A supplier of modules to builders of printed-circuit-board testers needs a flying probe test head. The tester's gantry places it over a board. The head then drives one needle onto a pad, holds a set force during the measurement and draws back. Service staff must be able to swap a head without adjusting it.

The tester fixes these interfaces:
- **Mounting:** flat seat, four M3 screws on 28 × 13 mm, two 2 mm pins 28 mm apart and 4.5 mm behind the front screws.
- **Needle holder:** needs a flat 4 × 8.8 mm, an M2 thread and a 1.5 mm pin 3.2 mm ahead of it. The flat lies 34 mm above the seat and 12 mm left of its centre line, seen from the needle end.
- **Electrical:** 24 V current-controlled drive, for motors of up to three phases, on a 4-way plug; 5 V supply and RS-422 counter on an 8-way plug, both 3 mm pitch.

The maker is a small precision machining shop. No single part may need more than €2,000 of tooling, and one bench assembler works without optical alignment equipment.

| Need | Target or limit |
|---|---|
| Yearly volume | 300 |
| Works cost | €600 at most |
| Needle travel | 25 mm at least |
| Top speed | 1.4 m/s, reached and stopped within the travel |
| Needle with holder | 8 g |
| Contact force | set from 0.25 to 1 N, held without time limit |
| Jam load at needle seat, along travel | 6 N |
| Position steps | 2 µm or finer |
| Size, needle seat fully out, without leads | 65 wide × 95 long × 42 mm high |
| Mass | 250 g at most |
| Surroundings | 35 °C indoors; travel level or upright |

The designer's answer:

**What one stroke demands**

Reaching 1.4 m/s and stopping within 25 mm takes 1.4² / 0.025 = 78 m/s². I budget 51 g for the slide plus the 8 g needle. Driven upward, that needs 0.059 × 78 + 0.6 N weight + 0.1 N drag = 5.3 N. Holding 1 N upward needs 1.7 N continuously. I set the motor at 6 N peak and 2 N rated.

**Decisions**

1. **Direct drive.** A screw of 4 mm lead would turn at 1,400 / 4 × 60 = 21,000 rpm, and its friction would hide a 0.25 N contact. A linear motor has neither problem. Its current also sets the contact force, so the €600 aim is not spent on a load cell and amplifier in every head.

2. **Three-phase, ironless, moving coil.**
   - An iron-core motor cogs and pulls on its guide, which spoils light contacts.
   - A single-phase voice coil needs poles as long as the travel plus a coil side, about 30 mm. At 0.33 T, such an end pole sends 0.33 × 30 T·mm one way through the yoke. At 1.6 T that takes 6 mm of steel.
   - Poles at 7 mm pitch work with 2.8 mm plates and use the drive's three phases.
   - The magnets stand still because they weigh 49 g against 17 g for the coil pack. The price is three flexing leads.

3. **The magnet track.** Two mild steel yokes stand 15 mm apart. Each carries six 18 × 6 × 4 mm magnets and a 5 mm wide one at each end. An end pole has only one neighbour, so the narrower magnet spares the yoke there. The magnet faces are 7 mm apart and the coil pack is 6 mm thick, leaving 0.5 mm on each side. The rows attract with about 20 N. As a simply supported 19 × 2.8 mm beam over 61 mm, a yoke bends 0.01 mm.

4. **Three windings in a polycarbonate tray.** An aluminium tray would be braked by eddy currents.
   - Each winding has 192 turns and 3.1 Ω. I estimate 3.3 N/A, to be tested.
   - Peak force takes 6 / 3.3 = 1.8 A. At full speed that needs (1.8 × 3.1 + 3.3 × 1.4 × 2/3) × √3 = 15 V of the 24 V.
   - Holding 1.7 N takes 0.52 A, or 0.52² × 3.1 = 0.8 W cold in the worst winding. At 1.35 W I estimate 89 °C in a 35 °C tester, against 120 °C for the tray.

5. **Guide on top of the track.** Beside it, the rail must clear the M3 heads, which reach 16.75 mm from the centre. Its 17 mm wide blocks would then reach 28.75 mm, and with 38 mm to the cable shelf's edge on the other side the head passes 65 mm. One bought size 7 rail, 70 mm long, lies on the upper yoke against a 1 mm shoulder. Two short blocks stand at 20 mm centres. In a jam, motor and needle forces lie 23.7 mm apart in height and 12 mm apart sideways. Each block, rated 940 N, takes 6 × 23.7 / 20 = 7 N up or down and 6 × 12 / 20 = 4 N sideways.

6. **Top-hat carriage.** It sits on the blocks, straddles the upper yoke with 0.7 mm on each side, and holds the coil pack by its flanges. It is 6061 aluminium, to keep the slide light.

7. **Probe arm.** A separate 7075 arm reaches the offset needle seat. The tip is 4 mm wide, so an M2 thread leaves 1 mm walls; the stronger alloy protects a thread that is used at every needle change. The 6 N jam acts 3.7 mm above the arm's middle and twists its bar with 22 N·mm. At the wire hole two strips of 1 × 3.6 mm remain, 3.5 mm apart, so the twist puts 6.3 N on each. Even if one strip also took the whole push over the hole's 2.5 mm, it would see 6 × 2.5 / 0.6 + 6.3 × 2.5 / 2.2 = 32 MPa, against some 500 MPa for 7075.

8. **Rubber ends to the travel.** Nitrile pads stand 1.2 mm proud of each spacer and meet the tray, giving 29 mm of travel. The blocks are then still 1.2 mm inside the rail's ends. Full speed brings ½ × 0.059 × 1.4² = 0.058 J. A runaway brings (6 + 0.6) × 0.029 = 0.19 J. A pad has more volume than its pocket, so it cannot disappear into it. Whether it stops a runaway short of the spacer must be tested.

9. **Position.** The glass scale rides on the carriage and the read head stands still, so no encoder wires flex. A scale as long as the carriage, 31 mm, would leave nothing beyond the 2 mm optical window over 29 mm of travel. At 36 mm it leaves 2.5 mm at each end. The read gap is 2.2 mm. Flat seats set it: the side bracket's feet on the spacers and the board on the bracket. Dowels and pegs line the head up with the scale, so the assembler adjusts nothing.

10. **Leads.** The motor leads leave the tray on the right, hang in a free loop and are tied to a steel shelf on the bracket. The encoder leads leave through the bracket's window and run under the same shelf.

**Making 300 a year**

The tooling limit rules out injection moulds and die casting, so the shapes suit milling cutters and sheet.

- **Yokes:** milled S235, nickel plated. The ribs stop 2.2 mm short of the magnet fence, so a 2 mm cutter can run along it.
- **Spacers, carriage, side bracket, arm:** milled aluminium, dowel holes finished in jigs, anodised. One spacer design serves both ends.
- **Coil tray:** milled polycarbonate with rounded inner corners.
- **Cable shelf:** 1 mm S235, laser cut and bent. The tie holes touch the bend line, so they are drilled afterwards.
- **Stop pads:** die-cut from 3 mm nitrile sheet.
- **Encoder board:** 1 mm FR4, etched and reflowed.
- **Bought:** rail and blocks, magnets, windings made to order, potting resin, scale, read head, plugs, ties, dowels, screws.

**Building it in order**

1. Glue every other magnet into each yoke, same pole up, then those between.
2. Glue the pads and press the dowels into the spacers. Screw the spacers to the lower yoke.
3. Lower the upper yoke on a jack against the magnets' pull and screw it down.
4. Push the rail against its shoulder, tighten it and run on the blocks.
5. Fit inserts, windings and leads in the tray and pour the epoxy. Slide the pack in from the right on shims.
6. Glue on the scale, fit the carriage to blocks and pack, and draw the shims.
7. Fit the arm, then the bracket with its read head, then the shelf. Tie the leads and fit the plugs.
8. Phase the motor, find the index and calibrate current against force.

For a swap, the slide is pushed forward to uncover the four M3 screws. A rear screw head passes the bracket's foot by 0.75 mm.

**Check against the brief**

| Target | Verdict |
|---|---|
| 300 a year | Not shown: the hours per head must be timed against one assembler's year |
| €2,000 tooling a part | Not costed: no moulds or casting tools, but the dowel jigs and pad die need quotes |
| No optical alignment | To be confirmed: the seats hold the read gap to about 0.15 mm; the read head's maker must say if that is enough |
| €600 | Not costed: parts and labour must be priced before release; served by force from current, the shared spacer and mild steel yokes |
| Travel 25 mm | Met: 29 mm |
| 1.4 m/s within travel | To be tested; 5.3 N needed, 6 N planned |
| 8 g needle | Met: included in the 59 g moving mass |
| 0.25 to 1 N, held | To be tested: drag at the low end, winding temperature at the high end |
| 6 N jam | Met: at most 32 MPa in the arm; 7 N up or down and 4 N sideways on each block |
| 2 µm steps | Met: 1 µm |
| 65 × 95 × 42 mm | Met: about 55 × 82.5 × 36.4 mm |
| 250 g | Met: about 0.2 kg |
| 35 °C | To be tested with the winding temperature |
| Level or upright | To be tested: upright needs 1.7 N of the planned 2 N |
| Mounting, needle seat, plugs | Met: screws on 28 × 13 mm, pins 28 mm apart and 4.5 mm behind; seat 4 × 8.8 mm, 34 mm up, 12 mm left, M2, pin 3.2 mm ahead; 4 and 8 ways at 3 mm |
| Swap without adjusting | To be tested: two pins locate the head, but the needle's place also depends on the parts between, whose tolerances must be added up; each head's force calibration must also reach the tester |

**Weak spots still open**

- There is no brake or return spring. The tester must draw the needle back before it cuts the drive; an unpowered upright slide can sink onto its front pad. Unless the buyer can ensure that the needle is drawn back even in a power failure, a brake or spring must be added.
- The motor leads bend tightly and need a cycling test; the buyer must name the number of strokes. Their loop reaches about 11 mm beyond the shelf.
- The coil pack has no temperature sensor, so the drive must limit the heat in each phase.
- The magnet gap is open to steel dust. It needs a guard, unless the buyer rules such dust out.

design.py (build123d, millimetres) builds the pieces and their assembly, and ends with product, the parts list, where each made piece names the folder of its shop programs. Part 1 of 2:

FILE: design.py
"""Z head of a flying probe tester, left hand, short bracket: a moving-coil linear motor under a miniature rail."""
import math

from build123d import *


# Holes: clearance and tap drill sizes, and pitch, by thread
CLEAR = {2: 2.4, 2.5: 2.9, 3: 3.4}  # ISO 273 medium
CLOSE_M2 = 2.2  # ISO 273 fine, where the edge is near
PITCH = {1: 0.25, 2: 0.4, 2.5: 0.45}
TAP_DRILL = {2: 1.6, 2.5: 2.05}
RUN_OUT = 1.5  # pitches between a screw's tip and the thread's end, and again to the end of the drilled hole
DOWEL_D, DOWEL_L = 2, 5  # ISO 2338
DOWEL_PRESS, DOWEL_SLIP = 1.98, 2.02  # reamed
REAM_RUN_OUT = 0.5
LEAD_IN = 0.2  # chamfer at the mouth of a dowel hole

# Body: two yokes and two spacers; y runs from the front, z up from the mounting face
BODY_W, BODY_L = 19, 70
YOKE_T = 2.8
GAP = 15
MID_Y = BODY_L / 2
MID_Z = YOKE_T + GAP / 2
BODY_H = 2 * YOKE_T + GAP
SPACER_T = 4.5
END_Y = (BODY_L - SPACER_T) / 2  # from the body's middle to a spacer's screws
YOKE_SCREW_X, YOKE_SCREW_L = 5.75, 4
NOTCH_W, NOTCH_DEEP = 4.5, 1.9
MOUNT_W, MOUNT_FROM, MOUNT_TO = 34, 10, 32  # flange for the host, from the body's middle
MOUNT_R = 2.5
MOUNT_HOLE_X, MOUNT_DOWEL_Y = 14, 18.5
MOUNT_HOLES_Y = (14, 27)
SPACER_PLAY = 0.05  # to the shoulder on each yoke that keeps a spacer square
RAIL_STOP_L, RAIL_STOP_W, RAIL_STOP_H = 58, 2, 1  # datum shoulder along the rail's left side

# End stops: pads of 90 Shore A, each in a pocket that leaves it room to bulge.
PAD_W, PAD_H, PAD_T, PAD_R = 5, 6, 3, 1.5
PAD_SEAT_W, PAD_SEAT_H, PAD_SEAT_DEEP, PAD_SEAT_R = 6, 7, 1.8, 1.6
PAD_PROUD = PAD_T - PAD_SEAT_DEEP

# Magnet track: the poles alternate along each yoke, and north faces south across the gap
POLES, POLE_PITCH = 8, 7
MAGNET_L, MAGNET_W, MAGNET_T = 18, 6, 4
END_MAGNET_W = 5  # an end pole has only one neighbour: it is narrower, to spare the yoke and keep the force even
MAGNET_PLAY = 0.2  # between the ribs
RIB_W, RIB_H, RIB_SHORT, RIB_LONG = POLE_PITCH - MAGNET_W - MAGNET_PLAY, 1, 6.5, 8  # ribs that space the magnets, and their reach toward the fence and away from it
FENCE_X = BODY_W / 2 - RIB_W  # the magnets slide in from the right and stop on a fence along the left edge
LOWER_FENCE, UPPER_FENCE = -1, 1  # its side on each yoke; the upper one is turned over
MAGNET_OFFSET = FENCE_X - MAGNET_L / 2
TRACK_END, TRACK_EDGE = MID_Y - SPACER_T - SPACER_PLAY, 0.3  # the last rib is the spacer's shoulder, with a lead-in

# Guide: miniature profile rail, size 7, with two short blocks
RAIL_W, RAIL_H = 7, 4.8
RAIL_GROOVE_Z, RAIL_GROOVE_W, RAIL_GROOVE_DEEP, RAIL_EDGE, RAIL_FOOT_EDGE = 3, 1.6, 0.9, 0.3, 0.2
RAIL_HOLES, RAIL_PITCH, RAIL_HOLE, RAIL_SINK_D, RAIL_SINK = 5, 15, 2.4, 4.2, 2.3
SOCKET_SCREW_L = 5  # for the rail and the coil pack
BLOCK_W, BLOCK_H, BLOCK_GAP, BLOCK_L, BLOCK_PLAY = 17, 8, 1.5, 9.6, 0.05
BLOCK_PITCH, BLOCK_HOLES_X, BLOCK_THREAD_L = 20, 12, 2.5
CAP_W, CAP_H, CAP_L, WIPER_T = 16, 6.2, 4.5, 0.8
CAP_SCREW_X, CAP_SCREW_Z, CAP_SCREW_D, CAP_SCREW_L, CAP_HEAD_D, CAP_HEAD_H = 3.6, 6.5, 1, 6, 1.8, 0.5

# Coil pack: three windings over four poles, potted in a tray
PACK_L, PACK_T, PACK_LEFT, PACK_RIGHT = 31, 6, -17, 20.5
PACK_R, PACK_EDGE_R, PACK_NOOK_R = 1.2, 1, 2.1
# The tray's ends are hollowed: at the spacers by as much as a pad needs, and further at the bracket's feet and their screws
PAD_RECESS, FOOT_RECESS = 0.7, 1.3
PAD_RECESS_X, FOOT_RECESS_X, RECESS_RAMP, TIP_RAMP = (-10, 8), 16.8, 2, 1.4
COIL_PITCH = 4 * POLE_PITCH / 3
COIL_STRAIGHT, COIL_W, COIL_EYE, COIL_T = 14.5, 8.4, 2, 4.8  # 12 layers of 16 turns
TRAY_FLOOR = 1
POST_W, WELL_R = 1.8, 4.3
WELL_W, WELL_L = COIL_STRAIGHT + 2 * WELL_R, 2 * (COIL_PITCH + WELL_R)
CHAMBER_X, CHAMBER_L, CHAMBER_R = 18.5, 8.4, 2  # room for the star point and the lead joints
LEAD_D, LEAD_HOLE, LEAD_MOUTH, LEAD_PITCH = 2, 2.1, 2.6, 2.8
INSERT_D, INSERT_L, INSERT_HOLE_DEEP = 3, 4, 5  # heat-set M2 inserts
PACK_SCREW_X = 14.3
PACK_SCREWS = [(-PACK_SCREW_X, -12), (-PACK_SCREW_X, 12), (PACK_SCREW_X, -11), (PACK_SCREW_X, 11)]
PACK_SINK_D, PACK_SINK = 4.2, 1.8
PACK_DOWELS = [(17.6, -7.5), (17.6, 7.5)]
PACK_DOWEL_DEEP = 3

# Carriage; heights from the underside of its flanges, which lie on the coil pack
CARRIAGE_Y = 21.5
CARRIAGE_Z = MID_Z + PACK_T / 2
SEAT_H = BODY_H + BLOCK_H - CARRIAGE_Z
TABLE_T = 3.5
CARRIAGE_H = SEAT_H + TABLE_T
FLANGE_T = 3.3
TABLE_X, TABLE_R = 10.2, 0.5  # half the top's width, which is also the inside of the legs
LEG_X, SCALE_X = 12, 11.5
CHEEKS_X = (-BLOCK_W / 2, BLOCK_W / 2 + 0.3)  # the blocks bear on the left cheek and clear the right
SHOULDER_H, CHEEK_H, LEDGE_H = 9.2, 11.2, 16.8
LEG_SETBACK = FOOT_RECESS  # of the left leg's front, and of both ends of the right leg and flange
TABLE_SINK_D, TABLE_SINK, BLOCK_SCREW_L = 4.4, 2.5, 3
SCALE_T, SCALE_H = 0.6, LEDGE_H - SHOULDER_H
# The scale lies flush with the carriage's front and runs on behind it, on a tail of the right leg; a clipped corner marks its ruled side.
# It passes the optics by 2.5 where the slide meets a pad, and by 1.3 with the pad squeezed flat
SCALE_TAIL, SCALE_TAIL_H = 5, 5

# Probe arm; origin on the carriage's front face, level with its screws
ARM_H = CARRIAGE_H - 1.8  # height of the screws on the carriage
ARM_BAR_T, ARM_TOP, ARM_BOTTOM = 4.5, CARRIAGE_H - ARM_H, ARM_H - CARRIAGE_H
ARM_LEFT, ARM_RIGHT, ARM_W, ARM_L, ARM_R = -14, 8.5, 4, 17.5, 1.3
ARM_SCREW_X, ARM_SCREW_L, ARM_DOWEL_X = 6.5, 8, 3
TIP_L, TIP_TOP = 8.8, 3.7
TIP_X = ARM_LEFT + ARM_W / 2
TIP_SCREW_Y, TIP_SCREW_L = -12.7, 5
TIP_PIN_Y, TIP_PIN_D, TIP_PIN_L, TIP_PIN_DEEP = -15.9, 1.5, 5, 3.3
WIRE_HOLE, WIRE_HOLE_AT = 2.5, (-10.4, -ARM_BAR_T / 2)  # for the needle's lead

# Side bracket; origin at the body's middle, level with the mounting face
FOOT_X, FOOT_Z, FOOT_SCREW_L = 15.3, 7.2, 10
BRIDGE_Z, BRIDGE_TOP = 15.6, 20.2
WALL_X, WALL_T, WALL_Z, WALL_TOP = 18, 3, 17.1, 31.2
WALL_OUT = WALL_X + WALL_T
SLOPE_L, SLOPE_H = 8, 4
READER_Y = -8  # middle of the encoder board and of the window behind it
WINDOW_L, WINDOW_TOP, WINDOW_R = 19, 27, 2
FOOT_R = 0.6  # small, so that the carriage's flange clears it while a stop pad gives
# A dowel in each foot locates the bracket: in a hole of the front spacer, and in a short slot of the rear one
FOOT_DOWEL_UP, FOOT_DOWEL_OUT = 4.6, 1.5  # above the foot screw, and proud of the foot
FOOT_SOCKET_DEEP, FOOT_SLOT_L = 1.7, 2.3

# Encoder board and read head; board coordinates run along the rail and upward from its middle
BOARD_L, BOARD_H, BOARD_T, BOARD_R = 29, 13.5, 1, 1
BOARD_Z = 24
BOARD_HOLES_L, BOARD_HOLE_LOW, BOARD_HOLE_HIGH, BOARD_SCREW_L = 23.5, -4.4, 5.5, 3
HEAD_L, HEAD_LOW, HEAD_HIGH, HEAD_T, HEAD_R = 18.6, -0.5, 7.3, 2.7, 0.8
HEAD_SADDLE_L, HEAD_SADDLE_DEEP = 3.6, 2
NOSE_END, NOSE_HIGH = 12.8, 3.2  # the head runs on between the board's rear screws
# The counting optics, with an LED of their own, face the middle of the scale at mid-stroke; the lamp in the saddle lights only the index sensor below it
OPTICS_AT, OPTICS_L, OPTICS_H = (SCALE_TAIL / 2 - READER_Y, (HEAD_LOW + NOSE_HIGH) / 2), 2, 2.4
INDEX_AT, INDEX_W, OPTICS_DEEP = (0, 3.8), 1.5, 0.3
# Two pegs pass through the board and locate the head in the bracket itself; its five pins are soldered on the board's far side
PEG_D, PEG_L, PEG_PITCH, PEG_UP, PEG_HOLE, PEG_SOCKET_DEEP = 1.98, 2.6, 14, 4.7, 2.05, 1.8
PIN_D, PIN_L, PIN_PITCH, PIN_UP, PIN_HOLE = 0.45, 1.8, 2, 1.95, 0.7

# Cable shelf; origin on the bracket's outer face, at the body's middle, level with the shelf's top
SHELF_Z, SHELF_T, SHELF_BEND_R = 30, 1, 0.8
SHELF_L, SHELF_W = 46, 9.2
SHELF_HOLE, SHELF_HOLE_X, SHELF_HOLE_FIRST, SHELF_HOLE_PITCH, SHELF_HOLES = 3, 3.3, 5.3, 6, 3
NECK_L, NECK_X, TAB_L, TAB_X, TAB_R = 6, 13.3, 10, 17, 0.6
EAR_END, EAR_START, EAR_LOW, EAR_SLOPE_L, EAR_SLOPE_H, EAR_R = 31.8, 23.7, -12.8, 3.3, 1.6, 1
WEB_LOW, ARCH_L, ARCH_LOW = -7.8, 37, -4.5
RELIEF_W, RELIEF_LOW = 1, -2.9  # bend relief beside each ear
SHELF_SCREW_Y, SHELF_SCREWS_Z, SHELF_SCREW_L = 28.4, (20.3, 27.3), 5

# Screws and washers: pan head ISO 7045 (head across, high), lock washer DIN 127 (outside, bore, thick)
PAN_HEAD = {2: (4, 1.6), 2.5: (5, 2.1)}
LOCK_WASHER = {2: (4.4, 2.1, 0.5), 2.5: (5.1, 2.6, 0.6)}
FLAT_WASHER = (4.5, 2.2, 0.3)  # DIN 433, M2

# Harness: Micro-Fit 3.0 receptacles, ties 2.5 wide, marker sleeves
PLUG_PITCH, PLUG_L, SILO_L, SILO_W, PLUG_RIM = 3, 14, 7, 2.5, 0.85
CAVITY_W, CAVITY_DEEP, CONTACT_W, CONTACT_L = 2.3, 5, 1.4, 8
LATCH_W, LATCH_Z, LATCH_T, LATCH_FROM, LATCH_TO = 4, 4.7, 1.2, 1.3, 12.6
TIE_W, TIE_T, TIE_HEAD = 2.5, 1, (5, 4.7, 3.6)
SLEEVE_D, SLEEVE_L, MARKER_L = 2.6, 10, 3
WIRE_D, LAMP_WIRE_D = 0.6, 0.4  # the encoder's cores are 30 AWG, up to four in one lead's jacket
TAIL_D, TAIL_ANGLE = 0.3, 55  # the windings' ends
LEAD_PADS = [(-7.8, -1.2), (-7.8, -3.4), (-7.8, -5.6)]  # where the encoder's leads stand on the board
LAMP_PADS = [(-0.8, 5.8), (0.8, 5.8)]  # in the read head's saddle, for the wires to its index lamp

# The coil pack runs from one stop pad to the other
STRIKE_Y = PACK_L / 2 - PAD_RECESS
STROKE_FRONT = round(SPACER_T + PAD_PROUD + STRIKE_Y - CARRIAGE_Y, 2)
STROKE_REAR = round(BODY_L - SPACER_T - PAD_PROUD - STRIKE_Y - CARRIAGE_Y, 2)

SIDES = (-1, 1)
ON_BASE = (Align.CENTER, Align.CENTER, Align.MIN)
BELOW = (Align.CENTER, Align.CENTER, Align.MAX)
YOKE_SCREWS = [(sx * YOKE_SCREW_X, sy * END_Y) for sy in SIDES for sx in SIDES]
YOKE_DOWELS = [(0, sy * END_Y) for sy in SIDES]
RAIL_SCREWS = [(0, (k - (RAIL_HOLES - 1) / 2) * RAIL_PITCH) for k in range(RAIL_HOLES)]
MOUNT_HOLES = [(sx * MOUNT_HOLE_X, y) for y in MOUNT_HOLES_Y for sx in SIDES]
MOUNT_DOWELS = [(sx * MOUNT_HOLE_X, MOUNT_DOWEL_Y) for sx in SIDES]
MAGNETS_Y = [(k - (POLES - 1) / 2) * POLE_PITCH for k in range(1, POLES - 1)]
END_MAGNETS_Y = [s * (MAGNETS_Y[-1] + POLE_PITCH - (MAGNET_W - END_MAGNET_W) / 2) for s in SIDES]
MAGNET_SEATS = sorted((y, wide + MAGNET_PLAY) for places, wide in ((MAGNETS_Y, MAGNET_W), (END_MAGNETS_Y, END_MAGNET_W)) for y in places)
COILS_Y = [k * COIL_PITCH for k in (-1, 0, 1)]
LEADS_Y = [k * LEAD_PITCH for k in (-1, 0, 1)]
BLOCK_SCREWS = [(sx * BLOCK_HOLES_X / 2, sy * BLOCK_PITCH / 2) for sy in SIDES for sx in SIDES]
BOARD_HOLES = [(s * BOARD_HOLES_L / 2, h) for h in (BOARD_HOLE_LOW, BOARD_HOLE_HIGH) for s in SIDES]
PEGS = [(s * PEG_PITCH / 2, PEG_UP) for s in SIDES]
HEAD_PINS = [(k * PIN_PITCH, PIN_UP) for k in range(-2, 3)]
FOOT_DOWELS = [(s * END_Y, MID_Z + FOOT_DOWEL_UP) for s in SIDES]
SHELF_SCREWS = [(s * SHELF_SCREW_Y, z) for s in SIDES for z in SHELF_SCREWS_Z]
SHELF_HOLES_Y = sorted(s * (SHELF_HOLE_FIRST + k * SHELF_HOLE_PITCH) for s in SIDES for k in range(SHELF_HOLES))

# How far the screws and dowels reach into their blind holes
YOKE_SCREW_IN = YOKE_SCREW_L - (YOKE_T - NOTCH_DEEP)
FOOT_SCREW_IN = FOOT_SCREW_L - (FOOT_X - BODY_W / 2)
ARM_TAP_IN = (PACK_L - BLOCK_PITCH - CLEAR[2]) / 2  # the arm's threads run out into the front counterbores
DOWEL_IN = DOWEL_L / 2
FOOT_DOWEL_IN = DOWEL_L - FOOT_DOWEL_OUT


def thread_depth(d, reach):
    return reach + RUN_OUT * PITCH[d]


def drill_depth(d, reach):
    return reach + 2 * RUN_OUT * PITCH[d]


def blind_hole(d, depth, drill, drill_deep):
    """A tapped or reamed hole below z = 0, with the rest of its drilled hole and the drill's point."""
    point = drill / 2 / math.tan(math.radians(59))
    with BuildPart(mode=Mode.PRIVATE) as hole:
        with BuildSketch(Plane.XZ):
            Polygon((0, 0), (0, -drill_deep - point), (drill / 2, -drill_deep), (drill / 2, -depth), (d / 2, -depth), (d / 2, 0), align=None)
        revolve(axis=Axis.Z)
    return hole.part


def tapped_hole(d, reach):
    return blind_hole(d, thread_depth(d, reach), TAP_DRILL[d], drill_depth(d, reach))


def dowel_hole(d, reach):
    return blind_hole(d, reach, DOWEL_D - 0.2, reach + REAM_RUN_OUT)


def socket_hole(d, depth):
    """A reamed hole below z = 0 with a lead-in; its drill is flat, to spare the wall behind it."""
    pilot, bottom = (DOWEL_D - 0.2) / 2, -depth - REAM_RUN_OUT
    with BuildPart(mode=Mode.PRIVATE) as hole:
        with BuildSketch(Plane.XZ):
            Polygon((0, 0), (0, bottom), (pilot, bottom), (pilot, -depth), (d / 2, -depth), (d / 2, -LEAD_IN), (d / 2 + LEAD_IN, 0), align=None)
        revolve(axis=Axis.Z)
    return hole.part


def rounded(corners):
    """A face through corners (x, y) or (x, y, radius)."""
    with BuildSketch(mode=Mode.PRIVATE) as face:
        with BuildLine():
            Polyline(*[c[:2] for c in corners], close=True)
        make_face()
        for corner in corners:
            if len(corner) > 2:
                fillet(face.vertices().sort_by_distance((*corner[:2], 0))[0], corner[2])
    return face.sketch


def mirrored(right):
    """A whole outline from its half on the + side of the first coordinate."""
    return [*right, *[(-c[0], *c[1:]) for c in reversed(right)]]


# Outlines, anticlockwise
UPPER_YOKE_OUTLINE = mirrored([(BODY_W / 2, -MID_Y), (BODY_W / 2, MID_Y)])
LOWER_YOKE_OUTLINE = mirrored([(BODY_W / 2, -MID_Y), (BODY_W / 2, MOUNT_FROM, MOUNT_R), (MOUNT_W / 2, MOUNT_FROM), (MOUNT_W / 2, MOUNT_TO), (BODY_W / 2, MOUNT_TO, MOUNT_R), (BODY_W / 2, MID_Y)])
PAD_OUTLINE = mirrored([(PAD_W / 2, -PAD_H / 2, PAD_R), (PAD_W / 2, PAD_H / 2, PAD_R)])
PAD_SEAT_OUTLINE = mirrored([(PAD_SEAT_W / 2, -PAD_SEAT_H / 2, PAD_SEAT_R), (PAD_SEAT_W / 2, PAD_SEAT_H / 2, PAD_SEAT_R)])
PACK_END = [(PACK_RIGHT, PACK_L / 2, PACK_R), (FOOT_RECESS_X + TIP_RAMP, PACK_L / 2, PACK_R), (FOOT_RECESS_X, PACK_L / 2 - FOOT_RECESS, PACK_NOOK_R),
            (PAD_RECESS_X[1] + RECESS_RAMP, PACK_L / 2 - FOOT_RECESS, PACK_NOOK_R), (PAD_RECESS_X[1], STRIKE_Y, PACK_R),
            (PAD_RECESS_X[0], STRIKE_Y, PACK_NOOK_R), (PAD_RECESS_X[0] - RECESS_RAMP, PACK_L / 2, PACK_R), (PACK_LEFT, PACK_L / 2, PACK_R)]
PACK_OUTLINE = [*PACK_END, *[(x, -y, r) for x, y, r in reversed(PACK_END)]]
WELL_OUTLINE = [(-WELL_W / 2, -WELL_L / 2, WELL_R), (WELL_W / 2, -WELL_L / 2, WELL_R), (WELL_W / 2, -CHAMBER_L / 2), (CHAMBER_X, -CHAMBER_L / 2, CHAMBER_R),
                (CHAMBER_X, CHAMBER_L / 2, CHAMBER_R), (WELL_W / 2, CHAMBER_L / 2), (WELL_W / 2, WELL_L / 2, WELL_R), (-WELL_W / 2, WELL_L / 2, WELL_R)]
TABLE_OUTLINE = mirrored([(TABLE_X, -PACK_L / 2), (TABLE_X, PACK_L / 2, TABLE_R)])
ARM_OUTLINE = [(ARM_LEFT, 0), (ARM_LEFT, -ARM_L), (ARM_LEFT + ARM_W, -ARM_L), (ARM_LEFT + ARM_W, -ARM_BAR_T, ARM_R), (ARM_RIGHT, -ARM_BAR_T), (ARM_RIGHT, 0)]
BRACKET_OUTLINE = [(-MID_Y, FOOT_Z), (SPACER_T - MID_Y, FOOT_Z), (SPACER_T - MID_Y, WALL_Z, FOOT_R),
                   (READER_Y - WINDOW_L / 2, WALL_Z), (READER_Y - WINDOW_L / 2, WINDOW_TOP, WINDOW_R), (READER_Y + WINDOW_L / 2, WINDOW_TOP, WINDOW_R), (READER_Y + WINDOW_L / 2, WALL_Z),
                   (MID_Y - SPACER_T, WALL_Z, FOOT_R), (MID_Y - SPACER_T, FOOT_Z), (MID_Y, FOOT_Z),
                   (MID_Y, WALL_TOP - SLOPE_H), (MID_Y - SLOPE_L, WALL_TOP), (SLOPE_L - MID_Y, WALL_TOP), (-MID_Y, WALL_TOP - SLOPE_H)]
# Half of the shelf's web (along, up) and half of its top (along, outward), each from the middle to the bend or away from it
WEB_HALF = [(ARCH_L / 2, ARCH_LOW, EAR_R), (ARCH_L / 2, WEB_LOW), (EAR_START, WEB_LOW, EAR_R), (EAR_START, EAR_LOW, EAR_R), (EAR_END, EAR_LOW, EAR_R),
            (EAR_END, -EAR_SLOPE_H, EAR_R), (EAR_END - EAR_SLOPE_L, 0, EAR_R), (SHELF_L / 2 + RELIEF_W, 0),
            (SHELF_L / 2 + RELIEF_W, RELIEF_LOW, RELIEF_W / 3), (SHELF_L / 2, RELIEF_LOW, RELIEF_W / 3)]
TOP_HALF = [(SHELF_L / 2, SHELF_W), (NECK_L / 2, SHELF_W, TAB_R), (NECK_L / 2, NECK_X, TAB_R), (TAB_L / 2, NECK_X, TAB_R), (TAB_L / 2, TAB_X, TAB_R)]
BEND_OUT = SHELF_BEND_R + SHELF_T


def yoke(outline, fence):
    """A yoke plate with its outer face on z = 0 and its magnets' side up; fence is the side, in x, that the magnets stop on."""
    with BuildPart() as plate:
        with BuildSketch():
            add(rounded(outline))
        extrude(amount=YOKE_T)
        with BuildSketch(Plane.XY.offset(YOKE_T)):
            with Locations((fence * (RIB_SHORT - RIB_LONG) / 2, 0)):
                Rectangle(RIB_SHORT + RIB_LONG, 2 * TRACK_END)
            for y, wide in MAGNET_SEATS:
                with Locations((0, y)):
                    Rectangle(BODY_W, wide, mode=Mode.SUBTRACT)
            with Locations((fence * (FENCE_X + RIB_W / 2), 0)):
                Rectangle(RIB_W, 2 * TRACK_END)
        extrude(amount=RIB_H)
        across = plate.edges().group_by(Axis.Z)[-1].filter_by(Axis.X).group_by(Axis.Y)
        chamfer(across[0] + across[-1], TRACK_EDGE)
        with BuildSketch():  # notches that sink the spacer screws, open to the ends
            with Locations(*[(x, y + math.copysign(SPACER_T / 2, y)) for x, y in YOKE_SCREWS]):
                SlotCenterToCenter(SPACER_T, NOTCH_W, rotation=90)
        extrude(amount=NOTCH_DEEP, mode=Mode.SUBTRACT)
        with Locations(*YOKE_SCREWS):
            Hole(CLEAR[2] / 2)
        with Locations(*[(x, y, YOKE_T) for x, y in YOKE_DOWELS]):
            CounterSinkHole(DOWEL_SLIP / 2, DOWEL_SLIP / 2 + LEAD_IN, counter_sink_angle=90)
    return plate.part


def make_lower_yoke():
    with BuildPart() as plate:
        add(yoke(LOWER_YOKE_OUTLINE, LOWER_FENCE))
        with Locations(*MOUNT_HOLES):
            Hole(CLEAR[3] / 2)
        with Locations(*MOUNT_DOWELS):
            Hole(DOWEL_SLIP / 2)
    return plate.part


def make_upper_yoke():
    with BuildPart() as plate:
        add(yoke(UPPER_YOKE_OUTLINE, UPPER_FENCE))
        with Locations(((RAIL_W + RAIL_STOP_W) / 2, 0)):
            Box(RAIL_STOP_W, RAIL_STOP_L, RAIL_STOP_H, align=BELOW)
        with Locations(*RAIL_SCREWS):  # M2, for the size 7 rail
            Hole(2 / 2)
    return plate.part


def make_spacer():
    """Centred on the origin, with the stop pad's seat toward +y. Either side takes a bracket's foot, so it serves at both ends of the left and the right head."""
    with BuildPart() as spacer:
        Box(BODY_W, SPACER_T, GAP)
        with BuildSketch(Plane.XZ.offset(-SPACER_T / 2)):
            add(rounded(PAD_SEAT_OUTLINE))
        extrude(amount=PAD_SEAT_DEEP, mode=Mode.SUBTRACT)
        for face in (Plane.XY.offset(GAP / 2), Plane.XY.reverse().offset(GAP / 2)):
            with Locations(face):
                add(dowel_hole(DOWEL_PRESS, DOWEL_IN), mode=Mode.SUBTRACT)
                with GridLocations(2 * YOKE_SCREW_X, 0, 2, 1):
                    add(tapped_hole(2, YOKE_SCREW_IN), mode=Mode.SUBTRACT)
        for s in SIDES:
            with Locations(Plane((s * BODY_W / 2, 0, 0), x_dir=(0, s, 0), z_dir=(s, 0, 0))):
                add(tapped_hole(2.5, FOOT_SCREW_IN), mode=Mode.SUBTRACT)
                with Locations((0, FOOT_DOWEL_UP)):
                    add(socket_hole(DOWEL_SLIP, FOOT_SOCKET_DEEP), mode=Mode.SUBTRACT)
        with BuildSketch(Plane.YZ.offset(-BODY_W / 2)):
            with Locations((0, FOOT_DOWEL_UP)):
                SlotOverall(FOOT_SLOT_L, DOWEL_SLIP)
        extrude(amount=FOOT_SOCKET_DEEP, mode=Mode.SUBTRACT)
    return spacer.part


def make_stop_pad():
    with BuildPart() as pad:
        with BuildSketch():
            add(rounded(PAD_OUTLINE))
        extrude(amount=PAD_T)
    return pad.part


def make_magnet(wide=MAGNET_W):
    with BuildPart() as magnet:
        Box(MAGNET_L, wide, MAGNET_T, align=ON_BASE)
        chamfer(magnet.edges(), 0.2)
    return magnet.part


def rail_section(play):
    w, groove = RAIL_W / 2 + play, RAIL_GROOVE_W / 2
    return rounded(mirrored([(w - RAIL_FOOT_EDGE, -play), (w, RAIL_FOOT_EDGE - play), (w, RAIL_GROOVE_Z - groove),
                             (w - RAIL_GROOVE_DEEP, RAIL_GROOVE_Z - groove / 4), (w - RAIL_GROOVE_DEEP, RAIL_GROOVE_Z + groove / 4),
                             (w, RAIL_GROOVE_Z + groove), (w, RAIL_H - RAIL_EDGE + play), (w - RAIL_EDGE, RAIL_H + play)]))


def make_rail():
    with BuildPart() as rail:
        with BuildSketch(Plane.XZ):
            add(rail_section(0))
        extrude(amount=BODY_L / 2, both=True)
        with Locations(*[(x, y, RAIL_H) for x, y in RAIL_SCREWS]):
            CounterBoreHole(RAIL_HOLE / 2, RAIL_SINK_D / 2, RAIL_SINK)
    return rail.part


def make_guide_block():
    # The steel body of a block, without its balls and their returns
    with BuildPart() as block:
        with BuildSketch(Plane.XZ):
            with Locations((0, (BLOCK_H + BLOCK_GAP) / 2)):
                Rectangle(BLOCK_W, BLOCK_H - BLOCK_GAP)
            add(rail_section(BLOCK_PLAY), mode=Mode.SUBTRACT)
        extrude(amount=BLOCK_L / 2, both=True)
        chamfer(block.edges().filter_by(Axis.Y).group_by(Axis.Z)[-1], 0.3)
        with Locations((0, 0, BLOCK_H)):
            with GridLocations(BLOCK_HOLES_X, 0, 2, 1):
                Hole(2 / 2, BLOCK_THREAD_L)
        with Locations(Plane.XZ):
            with Locations(*[(s * CAP_SCREW_X, CAP_SCREW_Z) for s in SIDES]):
                Hole(CAP_SCREW_D / 2)
    return block.part


def make_end_cap():
    """Ball return cap with its wiper, from the block's end at y = 0 toward -y."""
    with BuildPart() as cap:
        for start, length, inset in ((0, CAP_L - WIPER_T, 0), (CAP_L - WIPER_T, WIPER_T, 0.15)):
            with BuildSketch(Plane.XZ.offset(start)):
                with Locations((0, BLOCK_GAP + CAP_H / 2)):
                    RectangleRounded(CAP_W - 2 * inset, CAP_H - 2 * inset, 0.4)
                add(rail_section(2 * BLOCK_PLAY), mode=Mode.SUBTRACT)
            extrude(amount=length)
        with Locations(Plane.XZ.offset(CAP_L)):
            with Locations(*[(s * CAP_SCREW_X, CAP_SCREW_Z) for s in SIDES]):
                Hole(CAP_SCREW_D / 2 + BLOCK_PLAY)
    return cap.part


def cross_recess(top, across, deep):
    with BuildPart(mode=Mode.PRIVATE) as recess:
        for plane in (Plane.XZ, Plane.YZ):
            with BuildSketch(plane):
                Polygon((-across / 2, top), (-across / 6, top - deep), (across / 6, top - deep), (across / 2, top), align=None)
            extrude(amount=across / 9, both=True)
    return recess.part


def make_cap_screw():
    with BuildPart() as screw:
        Cylinder(CAP_HEAD_D / 2, CAP_HEAD_H, align=ON_BASE)
        fillet(screw.edges().sort_by(Axis.Z)[-1], CAP_HEAD_H / 2)
        Cylinder(CAP_SCREW_D / 2, CAP_SCREW_L, align=BELOW)
        add(cross_recess(CAP_HEAD_H, 0.7 * CAP_HEAD_D, CAP_HEAD_H), mode=Mode.SUBTRACT)
    return screw.part


def make_coil_tray():
    with BuildPart() as tray:
        with BuildSketch():
            add(rounded(PACK_OUTLINE))
        extrude(amount=PACK_T)
        fillet(tray.faces().sort_by(Axis.Z)[0].edges(), PACK_EDGE_R)
        with BuildSketch(Plane.XY.offset(TRAY_FLOOR)):  # the well, with a post for each winding
            add(rounded(WELL_OUTLINE))
            with Locations(*[(0, y) for y in COILS_Y]):
                SlotCenterToCenter(COIL_STRAIGHT, POST_W, mode=Mode.SUBTRACT)
        extrude(amount=PACK_T, mode=Mode.SUBTRACT)
        with Locations(*[(x, y, PACK_T) for x, y in PACK_SCREWS]):
            Hole(INSERT_D / 2, INSERT_HOLE_DEEP)
        with Locations(*[(x, y, PACK_T) for x, y in PACK_DOWELS]):
            add(dowel_hole(DOWEL_SLIP, PACK_DOWEL_DEEP), mode=Mode.SUBTRACT)
        with Locations(Plane.YZ.offset(PACK_RIGHT)):
            with Locations(*[(y, PACK_T / 2) for y in LEADS_Y]):
                CounterSinkHole(LEAD_HOLE / 2, LEAD_MOUTH / 2, PACK_RIGHT - CHAMBER_X + CHAMBER_R, 90)
    return tray.part


def make_winding():
    with BuildPart() as winding:
        with BuildSketch():
            SlotCenterToCenter(COIL_STRAIGHT, COIL_W)
            SlotCenterToCenter(COIL_STRAIGHT, COIL_EYE, mode=Mode.SUBTRACT)
        extrude(amount=COIL_T)
    return winding.part


def make_potting():
    # In the tray's coordinates. The epoxy also fills the gaps between the windings, which are left empty here
    with BuildPart() as potting:
        with BuildSketch(Plane.XY.offset(TRAY_FLOOR)):
            add(rounded(WELL_OUTLINE))
            with Locations(*[(0, y) for y in COILS_Y]):
                SlotCenterToCenter(COIL_STRAIGHT, POST_W, mode=Mode.SUBTRACT)
        extrude(amount=PACK_T - TRAY_FLOOR)
        with Locations((0, 0, TRAY_FLOOR)):
            Box(WELL_W, WELL_L, COIL_T, align=ON_BASE, mode=Mode.SUBTRACT)
        with Locations(Plane.YZ.offset(PACK_RIGHT)):
            with Locations(*[(y, PACK_T / 2) for y in LEADS_Y]):
                Hole(LEAD_HOLE / 2, PACK_RIGHT - WELL_W / 2)
    return potting.part


def make_insert():
    with BuildPart() as insert:
        Cylinder(INSERT_D / 2, INSERT_L, align=BELOW)
        Hole(2 / 2)
    return insert.part


def make_carriage():
    with BuildPart() as carriage:
        with BuildSketch(Plane.XZ):  # a top hat that straddles the guide blocks and the upper yoke
            with Locations(((PACK_LEFT + PACK_RIGHT) / 2, FLANGE_T / 2)):
                Rectangle(PACK_RIGHT - PACK_LEFT, FLANGE_T)
            Rectangle(2 * LEG_X, LEDGE_H, align=(Align.CENTER, Align.MIN))
            with Locations((SCALE_X, SHOULDER_H)):  # the scale's seat
                Rectangle(LEG_X - SCALE_X, SCALE_H, align=Align.MIN, mode=Mode.SUBTRACT)
            for (left, right), high in (((-TABLE_X, TABLE_X), CHEEK_H), (CHEEKS_X, SEAT_H)):
                with Locations((left, 0)):
                    Rectangle(right - left, high, align=Align.MIN, mode=Mode.SUBTRACT)
        extrude(amount=PACK_L / 2, both=True)
        with BuildSketch(Plane.XZ.offset(-PACK_L / 2)):  # the tail behind the scale
            Polygon((TABLE_X, SHOULDER_H), (SCALE_X, SHOULDER_H), (SCALE_X, SHOULDER_H + SCALE_TAIL_H), (CHEEKS_X[1], SHOULDER_H + SCALE_TAIL_H),
                    (CHEEKS_X[1], CHEEK_H), (TABLE_X, CHEEK_H), align=None)
        extrude(amount=-SCALE_TAIL)
        with BuildSketch(Plane.XY.offset(LEDGE_H)):
            add(rounded(TABLE_OUTLINE))
        extrude(amount=CARRIAGE_H - LEDGE_H)
        with Locations((0, -PACK_L / 2, FLANGE_T)):
            Box(2 * LEG_X, 2 * LEG_SETBACK, SHOULDER_H - FLANGE_T, align=ON_BASE, mode=Mode.SUBTRACT)
        with Locations(*[(0, s * PACK_L / 2, 0) for s in SIDES]):  # room for the bracket's feet while a stop pad gives
            Box(PACK_RIGHT, 2 * LEG_SETBACK, SHOULDER_H, align=(Align.MIN, Align.CENTER, Align.MIN), mode=Mode.SUBTRACT)
        with Locations(*[(x, y, CARRIAGE_H) for x, y in BLOCK_SCREWS]):
            CounterBoreHole(CLEAR[2] / 2, TABLE_SINK_D / 2, TABLE_SINK, TABLE_T)
        with Locations(*[(x, y, FLANGE_T) for x, y in PACK_SCREWS]):
            CounterBoreHole(CLEAR[2] / 2, PACK_SINK_D / 2, PACK_SINK)
        with Locations(*PACK_DOWELS):
            Hole(DOWEL_PRESS / 2, FLANGE_T)
        with Locations(Plane.XZ.offset(PACK_L / 2)):
            with Locations(*[(s * ARM_SCREW_X, ARM_H) for s in SIDES]):
                add(tapped_hole(2, ARM_TAP_IN), mode=Mode.SUBTRACT)
            with Locations(*[(s * ARM_DOWEL_X, ARM_H) for s in SIDES]):
                add(dowel_hole(DOWEL_PRESS, DOWEL_IN), mode=Mode.SUBTRACT)
    return carriage.part


def make_scale():
    with BuildPart() as strip:
        with BuildSketch(Plane.YZ):
            end = PACK_L / 2
            Polygon((-end, 0), (end + SCALE_TAIL, 0), (end + SCALE_TAIL, SCALE_TAIL_H), (end, SCALE_H), (-end, SCALE_H), align=None)
        extrude(amount=SCALE_T)
    return strip.part


def make_probe_arm():
    with BuildPart() as arm:
        with BuildSketch(Plane.XY.offset(ARM_BOTTOM)):
            add(rounded(ARM_OUTLINE))
        extrude(amount=ARM_TOP - ARM_BOTTOM)
        with Locations((TIP_X, TIP_L / 2 - ARM_L, ARM_TOP)):  # the needle holder's seat
            Box(ARM_W, TIP_L, TIP_TOP - ARM_TOP, align=ON_BASE)
        with Locations((TIP_X, TIP_SCREW_Y)):  # M2
            Hole(2 / 2)
        with Locations((TIP_X, TIP_PIN_Y, TIP_TOP)):
            Hole(TIP_PIN_D / 2, TIP_PIN_DEEP)
        with Locations(WIRE_HOLE_AT):
            Hole(WIRE_HOLE / 2)
        with Locations(Plane.ZX):
            with GridLocations(0, 2 * ARM_SCREW_X, 1, 2):
                Hole(CLOSE_M2 / 2, ARM_BAR_T)
            with GridLocations(0, 2 * ARM_DOWEL_X, 1, 2):
                CounterSinkHole(DOWEL_SLIP / 2, DOWEL_SLIP / 2 + LEAD_IN, ARM_BAR_T, 90)
    return arm.part


def make_side_bracket():
    with BuildPart() as bracket:
        with BuildSketch(Plane.YZ.offset(WALL_X)):
            add(rounded(BRACKET_OUTLINE))
        extrude(amount=WALL_T)
        with Locations(*[(BODY_W / 2, s * END_Y, FOOT_Z) for s in SIDES]):  # a foot on each spacer, and its bridge to the wall
            Box(WALL_X - BODY_W / 2, SPACER_T, BRIDGE_TOP - FOOT_Z, align=(Align.MIN, Align.CENTER, Align.MIN))
        with Locations((FOOT_X, 0, FOOT_Z)):
            Box(WALL_OUT - FOOT_X, BODY_L, BRIDGE_Z - FOOT_Z, align=(Align.MIN, Align.CENTER, Align.MIN), mode=Mode.SUBTRACT)
        with Locations(Plane.YZ.offset(FOOT_X)):
            with Locations(*[(s * END_Y, MID_Z) for s in SIDES]):
                Hole(CLEAR[2.5] / 2)
        with Locations(Plane.YZ.offset(WALL_OUT)):
            with Locations(*SHELF_SCREWS):  # M2.5
                Hole(2.5 / 2, WALL_T)
            with Locations(*[(READER_Y + along, BOARD_Z + up) for along, up in BOARD_HOLES]):  # M2
                Hole(2 / 2, WALL_T)
        with Locations(*[Location((BODY_W / 2, y, z), (0, -90, 0)) for y, z in FOOT_DOWELS]):
            add(dowel_hole(DOWEL_PRESS, FOOT_DOWEL_IN), mode=Mode.SUBTRACT)
        with Locations(*[Location((WALL_X, READER_Y + along, BOARD_Z + up), (0, -90, 0)) for along, up in PEGS]):
            add(socket_hole(DOWEL_SLIP, PEG_SOCKET_DEEP), mode=Mode.SUBTRACT)
    return bracket.part


def make_encoder_board():
    with BuildPart() as board:
        with BuildSketch():
            RectangleRounded(BOARD_L, BOARD_H, BOARD_R)
            with Locations(*BOARD_HOLES[:2]):
                Circle(CLOSE_M2 / 2, mode=Mode.SUBTRACT)
            with Locations(*[(x, y + CLOSE_M2 / 2) for x, y in BOARD_HOLES[2:]]):  # open slots: the upper screws lie at the edge
                SlotCenterToCenter(CLOSE_M2, CLOSE_M2, rotation=90, mode=Mode.SUBTRACT)
            for places, d in ((PEGS, PEG_HOLE), (HEAD_PINS, PIN_HOLE)):
                with Locations(*places):
                    Circle(d / 2, mode=Mode.SUBTRACT)
        extrude(amount=BOARD_T)
    return board.part


def make_read_head():
    """In the board's coordinates: it lies on the underside, and its pegs and pins stand up through the board."""
    with BuildPart() as head:
        with BuildSketch():
            add(rounded([(-HEAD_L / 2, HEAD_LOW, HEAD_R), (NOSE_END, HEAD_LOW, HEAD_R), (NOSE_END, NOSE_HIGH, HEAD_R), (HEAD_L / 2, NOSE_HIGH, HEAD_R),
                         (HEAD_L / 2, HEAD_HIGH, HEAD_R), (-HEAD_L / 2, HEAD_HIGH, HEAD_R)]))
            with Locations((0, HEAD_HIGH)):
                Rectangle(HEAD_SADDLE_L, 2 * HEAD_SADDLE_DEEP, mode=Mode.SUBTRACT)
        extrude(amount=-HEAD_T)
        for place, long, high in ((OPTICS_AT, OPTICS_L, OPTICS_H), (INDEX_AT, INDEX_W, INDEX_W)):
            with Locations((*place, -HEAD_T)):
                Box(long, high, OPTICS_DEEP, align=ON_BASE, mode=Mode.SUBTRACT)
        with Locations(*PEGS):
            Cylinder(PEG_D / 2, PEG_L, align=ON_BASE)
        chamfer(head.edges().group_by(Axis.Z)[-1], LEAD_IN)
        with Locations(*HEAD_PINS):
            Cylinder(PIN_D / 2, PIN_L, align=ON_BASE)
    return head.part


def make_cable_shelf():
    with BuildPart() as shelf:
        with BuildSketch(Plane.YZ):
            add(rounded(mirrored([*WEB_HALF, (SHELF_L / 2, -BEND_OUT)])))
        extrude(amount=SHELF_T)
        with BuildSketch(Plane.XZ):
            with Locations((BEND_OUT, -BEND_OUT)):
                Circle(BEND_OUT)
                Circle(SHELF_BEND_R, mode=Mode.SUBTRACT)
                Rectangle(BEND_OUT, BEND_OUT, align=(Align.MAX, Align.MIN), mode=Mode.INTERSECT)
        extrude(amount=SHELF_L / 2, both=True)
        with BuildSketch(Plane.YX):
            add(rounded(mirrored([(SHELF_L / 2, BEND_OUT), *TOP_HALF])))
        extrude(amount=SHELF_T)
        with Locations(*[(SHELF_HOLE_X, y) for y in SHELF_HOLES_Y]):
            Hole(SHELF_HOLE / 2, SHELF_T)
        with Locations(Plane.YZ):
            with Locations(*[(y, z - SHELF_Z) for y, z in SHELF_SCREWS]):
                Hole(CLEAR[2.5] / 2, SHELF_T)
    return shelf.part


def make_pan_screw(d, length):
    across, high = PAN_HEAD[d]
    with BuildPart() as screw:
        with BuildSketch(Plane.XZ):
            with BuildLine():
                Polyline((0.3 * across, high), (0, high), (0, -length), (0.38 * d, -length), (d / 2, 0.12 * d - length), (d / 2, 0), (across / 2, 0), (across / 2, 0.42 * high))
                RadiusArc((across / 2, 0.42 * high), (0.3 * across, high), -0.7 * high)
            make_face()
        revolve(axis=Axis.Z)
        add(cross_recess(high, 0.56 * across, 0.75 * high), mode=Mode.SUBTRACT)
    return screw.part


def make_socket_screw():
    with BuildPart() as screw:
        Cylinder(3.8 / 2, 2, align=ON_BASE)
        Cylinder(2 / 2, SOCKET_SCREW_L, align=BELOW)
        chamfer([screw.edges().sort_by(Axis.Z)[k] for k in (0, -1)], 0.2)
        with BuildSketch(Plane.XY.offset(2)):
            RegularPolygon(1.5 / 2, 6, major_radius=False)
        extrude(amount=-1.1, mode=Mode.SUBTRACT)
    return screw.part


def make_washer(outside, bore, thick, split=False):
    with BuildPart() as washer:
        Cylinder(outside / 2, thick, align=ON_BASE)
        Hole(bore / 2)
        if split:
            with Locations(Location((outside / 2, 0, thick / 2), (30, 0, 0))):
                Box(outside * 0.7, 0.2, 4 * thick, mode=Mode.SUBTRACT)
    return washer.part


def make_dowel():
    with BuildPart() as dowel:
        Cylinder(DOWEL_D / 2, DOWEL_L, align=ON_BASE)
        chamfer(dowel.edges().filter_by(GeomType.CIRCLE), 0.2)
    return dowel.part


def make_tip_pin():
    with BuildPart() as pin:
        Cylinder(TIP_PIN_D / 2, TIP_PIN_L, align=ON_BASE)
        chamfer(pin.edges().filter_by(GeomType.CIRCLE), 0.15)
        Hole(TIP_PIN_D / 2 - 0.3)
        Box(0.2, TIP_PIN_D, TIP_PIN_L, align=(Align.CENTER, Align.MIN, Align.MIN), mode=Mode.SUBTRACT)
    return pin.part


def plug_ways(columns):
    """(x, z) of each way of a two-row plug, the latch's row first."""
    return [((k - (columns - 1) / 2) * PLUG_PITCH, s * PLUG_PITCH / 2) for s in (1, -1) for k in range(columns)]


def make_plug(columns):
    """Micro-Fit 3.0 receptacle: mating face at y = 0, wires toward +y, latch on top."""
    wide, high = columns * PLUG_PITCH + PLUG_RIM, 2 * PLUG_PITCH + PLUG_RIM
    with BuildPart() as plug:
        with BuildSketch(Plane.XZ):
            with Locations(*plug_ways(columns)):
                RectangleRounded(SILO_W, SILO_W, 0.5)
        extrude(amount=-SILO_L)
        with Locations((0, SILO_L, 0)):
            Box(wide, PLUG_L - SILO_L, high, align=(Align.CENTER, Align.MIN, Align.CENTER))
        if columns > 2:  # keying ribs
            with Locations(*[(s * (wide / 2 - 0.25), SILO_L, PLUG_PITCH / 2) for s in SIDES]):
                Box(0.5, SILO_L - 0.5, 1.4, align=(Align.CENTER, Align.MAX, Align.CENTER))
        with BuildSketch(Plane.YZ):  # the latch: hook, beam and thumb pad on a short post, and a rib at the rear
            top = LATCH_Z + LATCH_T
            Polygon((LATCH_FROM, top), (LATCH_FROM, LATCH_Z + 0.3), (LATCH_FROM + 0.9, LATCH_Z - 0.6), (LATCH_FROM + 1.6, LATCH_Z - 0.6), (LATCH_FROM + 1.6, LATCH_Z),
                    (SILO_L, LATCH_Z), (SILO_L, high / 2), (SILO_L + 1.3, high / 2), (SILO_L + 1.3, LATCH_Z), (LATCH_TO, LATCH_Z), (LATCH_TO, top + 0.8),
                    (LATCH_TO - 1.3, top + 0.8), (LATCH_TO - 2, top), align=None)
            with Locations((PLUG_L - 0.5, -high / 2)):
                Rectangle(1, 1.4)
        extrude(amount=LATCH_W / 2, both=True)
        for side, deep in ((CONTACT_W, PLUG_L), (CAVITY_W, CAVITY_DEEP)):
            with Locations(*[(x, PLUG_L, z) for x, z in plug_ways(columns)]):
                Box(side, deep, side, align=(Align.CENTER, Align.MAX, Align.CENTER), mode=Mode.SUBTRACT)
    return plug.part


def make_contact():
    """Crimp socket, from its wire's end at y = 0 toward the mating face."""
    with BuildPart() as contact:
        Box(CONTACT_W, CONTACT_L - 1, CONTACT_W, align=(Align.CENTER, Align.MAX, Align.CENTER))
        with Locations((0, 1 - CONTACT_L, 0)):
            Box(1, 8, 1, mode=Mode.SUBTRACT)
    return contact.part


def make_tie(loop, head_at, head_turn):
    """A tie drawn round the outline loop in the xz plane, with its head and the stub of its tail."""
    with BuildPart() as tie:
        with BuildSketch(Plane.XZ):
            inside = rounded(loop)
            add(offset(inside, TIE_T, mode=Mode.PRIVATE))
        extrude(amount=TIE_W / 2, both=True)
        with BuildPart(mode=Mode.PRIVATE) as head:
            Box(*TIE_HEAD)
            fillet(head.edges(), 0.6)
            Box(TIE_T, TIE_W, TIE_HEAD[2] / 2 + 1.2, align=ON_BASE)
        with Locations(Location((head_at[0], 0, head_at[1]), (0, head_turn, 0))):
            add(head.part)
        with BuildSketch(Plane.XZ):
            add(inside)
        extrude(amount=TIE_HEAD[1], both=True, mode=Mode.SUBTRACT)
    return tie.part


def make_sleeve(length):
    with BuildPart() as sleeve:
        Cylinder(SLEEVE_D / 2, length, align=ON_BASE)
        Hole(LEAD_HOLE / 2)
    return sleeve.part


def placed(at, yaw, pitch, roll=0):
    return Pos(*at) * Rot(0, 0, yaw) * Rot(pitch, 0, 0) * Rot(0, roll, 0)


def point(place, x, y, z):
    return tuple((place * Pos(x, y, z)).position)


ENCODER_PLUG = placed((43.9, 47.2, 2.7), 30, 11)
MOTOR_PLUG = placed((62.1, 70.1, 4.75), 106, 29, -151)
FRONT_TIE_LOOP = [(24.8, 24.1, 2), (30.5, 24.1, 1.5), (30.5, 30.2, 0.6), (27.6, 30.6, 4), (24.8, 30.2, 0.6)]
REAR_TIE_LOOP = [(24.8, 23.8, 2), (33.6, 22.8, 2.5), (33.6, 29.4, 2.5), (27.5, 31.1, 5), (24.8, 30.3, 1)]
FREE_TIE_LOOP = mirrored([(2.9, -2.9, 2.8), (2.9, 2.9, 2.8)])
FRONT_TIE_HEAD, REAR_TIE_HEAD, FREE_TIE_HEAD = ((31.5, 24.4), 160), ((35.3, 28), 125), ((0, 4.9), 0)
FRONT_TIE, REAR_TIE = Pos(0, MID_Y + SHELF_HOLES_Y[2], 0), Pos(0, MID_Y + SHELF_HOLES_Y[-1], 0)
MOTOR_LEADS = [
    [(30.1, 24.8, 12.7), (40.9, 25.9, 14.3), (48, 31.9, 19.6), (46.9, 38.8, 24.8), (37.5, 47.1, 27.7), (31.6, 52.3, 27.2), (29.1, 60.9, 22.3), (30.9, 65.2, 18.9), (37, 67.4, 16.5), (47.1, 68.5, 13.6)],
    [(30.6, 21.3, 12.8), (42, 21.1, 14.2), (48.2, 27.8, 20), (45.3, 35.5, 24.2), (37.5, 45.4, 25.2), (31.4, 52.3, 24.7), (29, 58.1, 21.7), (31, 62.3, 17.3), (37.8, 64.2, 15.1), (48.3, 65.4, 14.4)],
    [(30, 19, 13.1), (39.4, 21.4, 18.3), (44.4, 29.3, 23.6), (40.6, 38, 26.3), (32.6, 46.6, 24.6), (28.8, 52.3, 24.9), (26.7, 59.1, 21.9), (29, 64.9, 17), (36, 66.6, 13.3), (46.3, 66.6, 10.8)]]

ENCODER_LEADS = [
    [(24.3, 21.5, 24.9), (26.5, 29.7, 27.7), (26.1, 41, 27.8), (26, 52.3, 27.8), (25.8, 62.7, 26.4), (27.4, 69.7, 19.6), (31.8, 71.2, 10.3)],
    [(26.4, 21.5, 24), (29.1, 29.7, 27.7), (28.8, 41, 27.8), (28.3, 52.3, 27.8), (27.9, 61.3, 26.6), (29.6, 68.6, 20.1), (34, 71.8, 10.7)],
    [(24.8, 21.1, 20.9), (28.6, 29.7, 25.7), (27.6, 41, 25.6), (26.2, 52.3, 25.6), (25.8, 61.8, 23.5), (28, 67.2, 18.6), (33.2, 69.5, 10)]]
FREE_TIE = placed((34.5, 65.7, 15.7), -76, -20)
MOTOR_HOLES, MOTOR_WAYS = [2, 1, 0], [2, 3, 0]  # each lead's hole in the tray and its way in the plug
MARKED_LEAD = 1  # the encoder lead that wears a marker
ENCODER_WIRES = [(0, 4, "black"), (0, 0, "brown"), (0, 5, "white"), (0, 1, "#d8b020"), (2, 6, "blue"), (2, 2, "green"), (1, 7, "#d8b020"), (1, 3, "red")]  # lead, way, colour

BODY = Pos(0, MID_Y, 0)
UPPER = Pos(0, MID_Y, BODY_H) * Rot(0, 180, 0)
TRACKS = [place * Pos(fence * MAGNET_OFFSET, 0, YOKE_T) for place, fence in ((BODY, LOWER_FENCE), (UPPER, UPPER_FENCE))]
SPACERS = [Pos(0, MID_Y - END_Y, MID_Z), Pos(0, MID_Y + END_Y, MID_Z) * Rot(0, 0, 180)]
BLOCKS = [Pos(0, CARRIAGE_Y + s * BLOCK_PITCH / 2, BODY_H) for s in SIDES]
CAPS = [block * Rot(0, 0, turn) * Pos(0, -BLOCK_L / 2, 0) for block in BLOCKS for turn in (0, 180)]
PACK = Pos(0, CARRIAGE_Y, MID_Z - PACK_T / 2)
CARRIAGE = Pos(0, CARRIAGE_Y, CARRIAGE_Z)
ARM = CARRIAGE * Pos(0, -PACK_L / 2, ARM_H)
BOARD = Location(Plane.YZ.offset(WALL_X - BOARD_T)) * Pos(MID_Y + READER_Y, BOARD_Z, 0)
SHELF = Pos(WALL_OUT, MID_Y, SHELF_Z)
TO_RIGHT, TO_FRONT, DOWN = Rot(0, 90, 0), Rot(90, 0, 0), Rot(180, 0, 0)


def into_plug(plug, way):
    """The mouth of a plug's way, and the end of the contact in it."""
    return [point(plug, way[0], y, way[1]) for y in (PLUG_L, PLUG_L - CAVITY_DEEP)]


def cable(d, finish, points, straight, moving=0):
    """A cable through points; it runs straight on the listed stretches, and its first points may ride on the slide."""
    chords = [(Vector(b) - Vector(a)).normalized() for a, b in zip(points, points[1:])]
    ways = [chords[0], *[(a + b).normalized() for a, b in zip(chords, chords[1:])], chords[-1]]
    ways[0] = 2 * ways[1].dot(chords[0]) * chords[0] - ways[1]  # the first stretch is an arc
    for k in straight:
        ways[k % len(chords)] = ways[k % len(chords) + 1] = chords[k]
    return {"d": d, "finish": finish, "through": [["slide" if k < moving else "frame", list(p), list(w)] for k, (p, w) in enumerate(zip(points, ways))]}


def motor_lead(k):
    start = [point(PACK, x, LEADS_Y[MOTOR_HOLES[k]], PACK_T / 2) for x in (WELL_W / 2, PACK_RIGHT)]
    return cable(LEAD_D, "#3a3634 rubber", [*start, *MOTOR_LEADS[k], *into_plug(MOTOR_PLUG, plug_ways(2)[MOTOR_WAYS[k]])], (0, -3, -1), moving=4)


def on_winding(k, side, angle):
    """A place on a winding's right (1) or left (-1) end turn, so many degrees from its tip toward the rear."""
    turn = math.radians(angle)
    return point(PACK, side * (COIL_STRAIGHT / 2 + COIL_W / 2 * math.cos(turn)), COILS_Y[k] + COIL_W / 2 * math.sin(turn), PACK_T / 2)


def winding_tails():
    """One end of each winding goes to its lead; the other ends meet in the star point on the middle winding."""
    phases = [[on_winding(k, 1, (1 - k) * TAIL_ANGLE), point(PACK, WELL_W / 2, LEADS_Y[k], PACK_T / 2)] for k in range(3)]
    star = [[on_winding(k, -1, (1 - k) * TAIL_ANGLE), on_winding(1, -1, (k - 1) * TAIL_ANGLE)] for k in (0, 2)]
    return [cable(TAIL_D, "copper", ends, (), moving=2) for ends in (*phases, *star)]


def encoder_lead(k):
    return cable(LEAD_D, "#3a3634 rubber", [point(BOARD, *LEAD_PADS[k], BOARD_T), *ENCODER_LEADS[k]], (-1,) if k == MARKED_LEAD else ())


def encoder_wire(k, way, colour):
    return cable(WIRE_D, f"{colour} plastic", [ENCODER_LEADS[k][-1], *into_plug(ENCODER_PLUG, plug_ways(4)[way])], (-1,))


def lamp_wire(along, up):
    floor = HEAD_HIGH - HEAD_SADDLE_DEEP
    return cable(LAMP_WIRE_D, "white plastic", [point(BOARD, along, *p) for p in ((floor, LAMP_WIRE_D - HEAD_T), (HEAD_HIGH - LAMP_WIRE_D, -HEAD_T / 2), (up, 0))], ())


def sleeve_place(start, toward):
    return Location(Plane(start, z_dir=Vector(toward) - Vector(start)))


def copies(name, first, last=None):
    return [f"{name}-{k}" for k in range(first, (last or first) + 1)]


def put(what, way, travel):
    return {"put": what, "from": way, "travel": travel}


def male(d, length):
    return [{"male": True, "d": d, "pitch": PITCH[d], "from": [0, 0, 0], "to": [0, 0, -length]}]


if __name__ == "__main__":
    spacer, stop_pad, magnet, dowel, winding, insert = make_spacer(), make_stop_pad(), make_magnet(), make_dowel(), make_winding(), make_insert()
    guide_block, end_cap, cap_screw, socket_screw = make_guide_block(), make_end_cap(), make_cap_screw(), make_socket_screw()
    yoke_screw, arm_screw = make_pan_screw(2, YOKE_SCREW_L), make_pan_screw(2, ARM_SCREW_L)
    block_screw, board_screw = make_pan_screw(2, BLOCK_SCREW_L), make_pan_screw(2, BOARD_SCREW_L)
    foot_screw, shelf_screw = make_pan_screw(2.5, FOOT_SCREW_L), make_pan_screw(2.5, SHELF_SCREW_L)
    small_washer, shelf_washer = make_washer(*LOCK_WASHER[2], split=True), make_washer(*LOCK_WASHER[2.5], split=True)
    contact, sleeve, end_magnet = make_contact(), make_sleeve(SLEEVE_L), make_magnet(END_MAGNET_W)
    arm_seats = [ARM * Pos(s * ARM_SCREW_X, -ARM_BAR_T, 0) * TO_FRONT for s in SIDES]
    tip_seat = ARM * Pos(TIP_X, TIP_SCREW_Y, TIP_TOP)
    shelf_seats = [BODY * Pos(WALL_OUT + SHELF_T, y, z) * TO_RIGHT for y, z in SHELF_SCREWS]

    assembly = Compound(children=[
        BODY * make_lower_yoke(),  # Lower yoke-1
        UPPER * make_upper_yoke(),  # Upper yoke-1
        *[place * spacer for place in SPACERS],  # Spacer
        *[place * Pos(0, SPACER_T / 2 + PAD_PROUD, 0) * TO_FRONT * stop_pad for place in SPACERS],  # Stop pad
        *[place * Pos(0, y, 0) * magnet for place in TRACKS for y in MAGNETS_Y],  # Magnet
        *[place * Pos(0, y, 0) * end_magnet for place in TRACKS for y in END_MAGNETS_Y],  # End magnet
        *[place * Pos(x, y, YOKE_T - DOWEL_IN) * dowel for place in (BODY, UPPER) for x, y in YOKE_DOWELS],  # Dowel
        *[place * Pos(x, y, NOTCH_DEEP) * DOWN * yoke_screw for place in (BODY, UPPER) for x, y in YOKE_SCREWS],  # Yoke screw
        BODY * Pos(0, 0, BODY_H) * make_rail(),  # Rail-1
        *[BODY * Pos(x, y, BODY_H + RAIL_H - RAIL_SINK) * socket_screw for x, y in RAIL_SCREWS],  # Rail screw
        *[place * guide_block for place in BLOCKS],  # Guide block
        *[place * end_cap for place in CAPS],  # End cap
        *[place * Pos(s * CAP_SCREW_X, -CAP_L, CAP_SCREW_Z) * TO_FRONT * cap_screw for place in CAPS for s in SIDES],  # Cap screw
        PACK * make_coil_tray(),  # Coil tray-1
        *[PACK * Pos(0, y, TRAY_FLOOR) * winding for y in COILS_Y],  # Winding
        PACK * make_potting(),  # Potting-1
        *[PACK * Pos(x, y, PACK_T) * insert for x, y in PACK_SCREWS],  # Insert
        CARRIAGE * make_carriage(),  # Carriage-1
        CARRIAGE * Pos(SCALE_X, 0, SHOULDER_H) * make_scale(),  # Scale-1
        *[CARRIAGE * Pos(x, y, -DOWEL_IN) * dowel for x, y in PACK_DOWELS],  # Dowel
        *[CARRIAGE * Pos(x, y, CARRIAGE_H - TABLE_SINK) * block_screw for x, y in BLOCK_SCREWS],  # Block screw
        *[CARRIAGE * Pos(x, y, FLANGE_T - PACK_SINK) * socket_screw for x, y in PACK_SCREWS],  # Pack screw
        ARM * make_probe_arm(),  # Probe arm-1
        *[ARM * Pos(s * ARM_DOWEL_X, DOWEL_IN, 0) * TO_FRONT * dowel for s in SIDES],  # Dowel
        *[seat * small_washer for seat in (*arm_seats, tip_seat * Pos(0, 0, FLAT_WASHER[2]))],  # Small lock washer
        *[seat * Pos(0, 0, LOCK_WASHER[2][2]) * arm_screw for seat in arm_seats],  # Arm screw
        tip_seat * make_washer(*FLAT_WASHER),  # Needle washer-1
        tip_seat * Pos(0, 0, FLAT_WASHER[2] + LOCK_WASHER[2][2]) * make_pan_screw(2, TIP_SCREW_L),  # Needle screw-1
        ARM * Pos(TIP_X, TIP_PIN_Y, TIP_TOP - TIP_PIN_DEEP) * make_tip_pin(),  # Needle pin-1
        BODY * make_side_bracket(),  # Side bracket-1
        *[BODY * Pos(BODY_W / 2 - FOOT_DOWEL_OUT, y, z) * TO_RIGHT * dowel for y, z in FOOT_DOWELS],  # Dowel
        *[BODY * Pos(FOOT_X, s * END_Y, MID_Z) * TO_RIGHT * foot_screw for s in SIDES],  # Foot screw
        BOARD * make_encoder_board(),  # Encoder board-1
        BOARD * make_read_head(),  # Read head-1
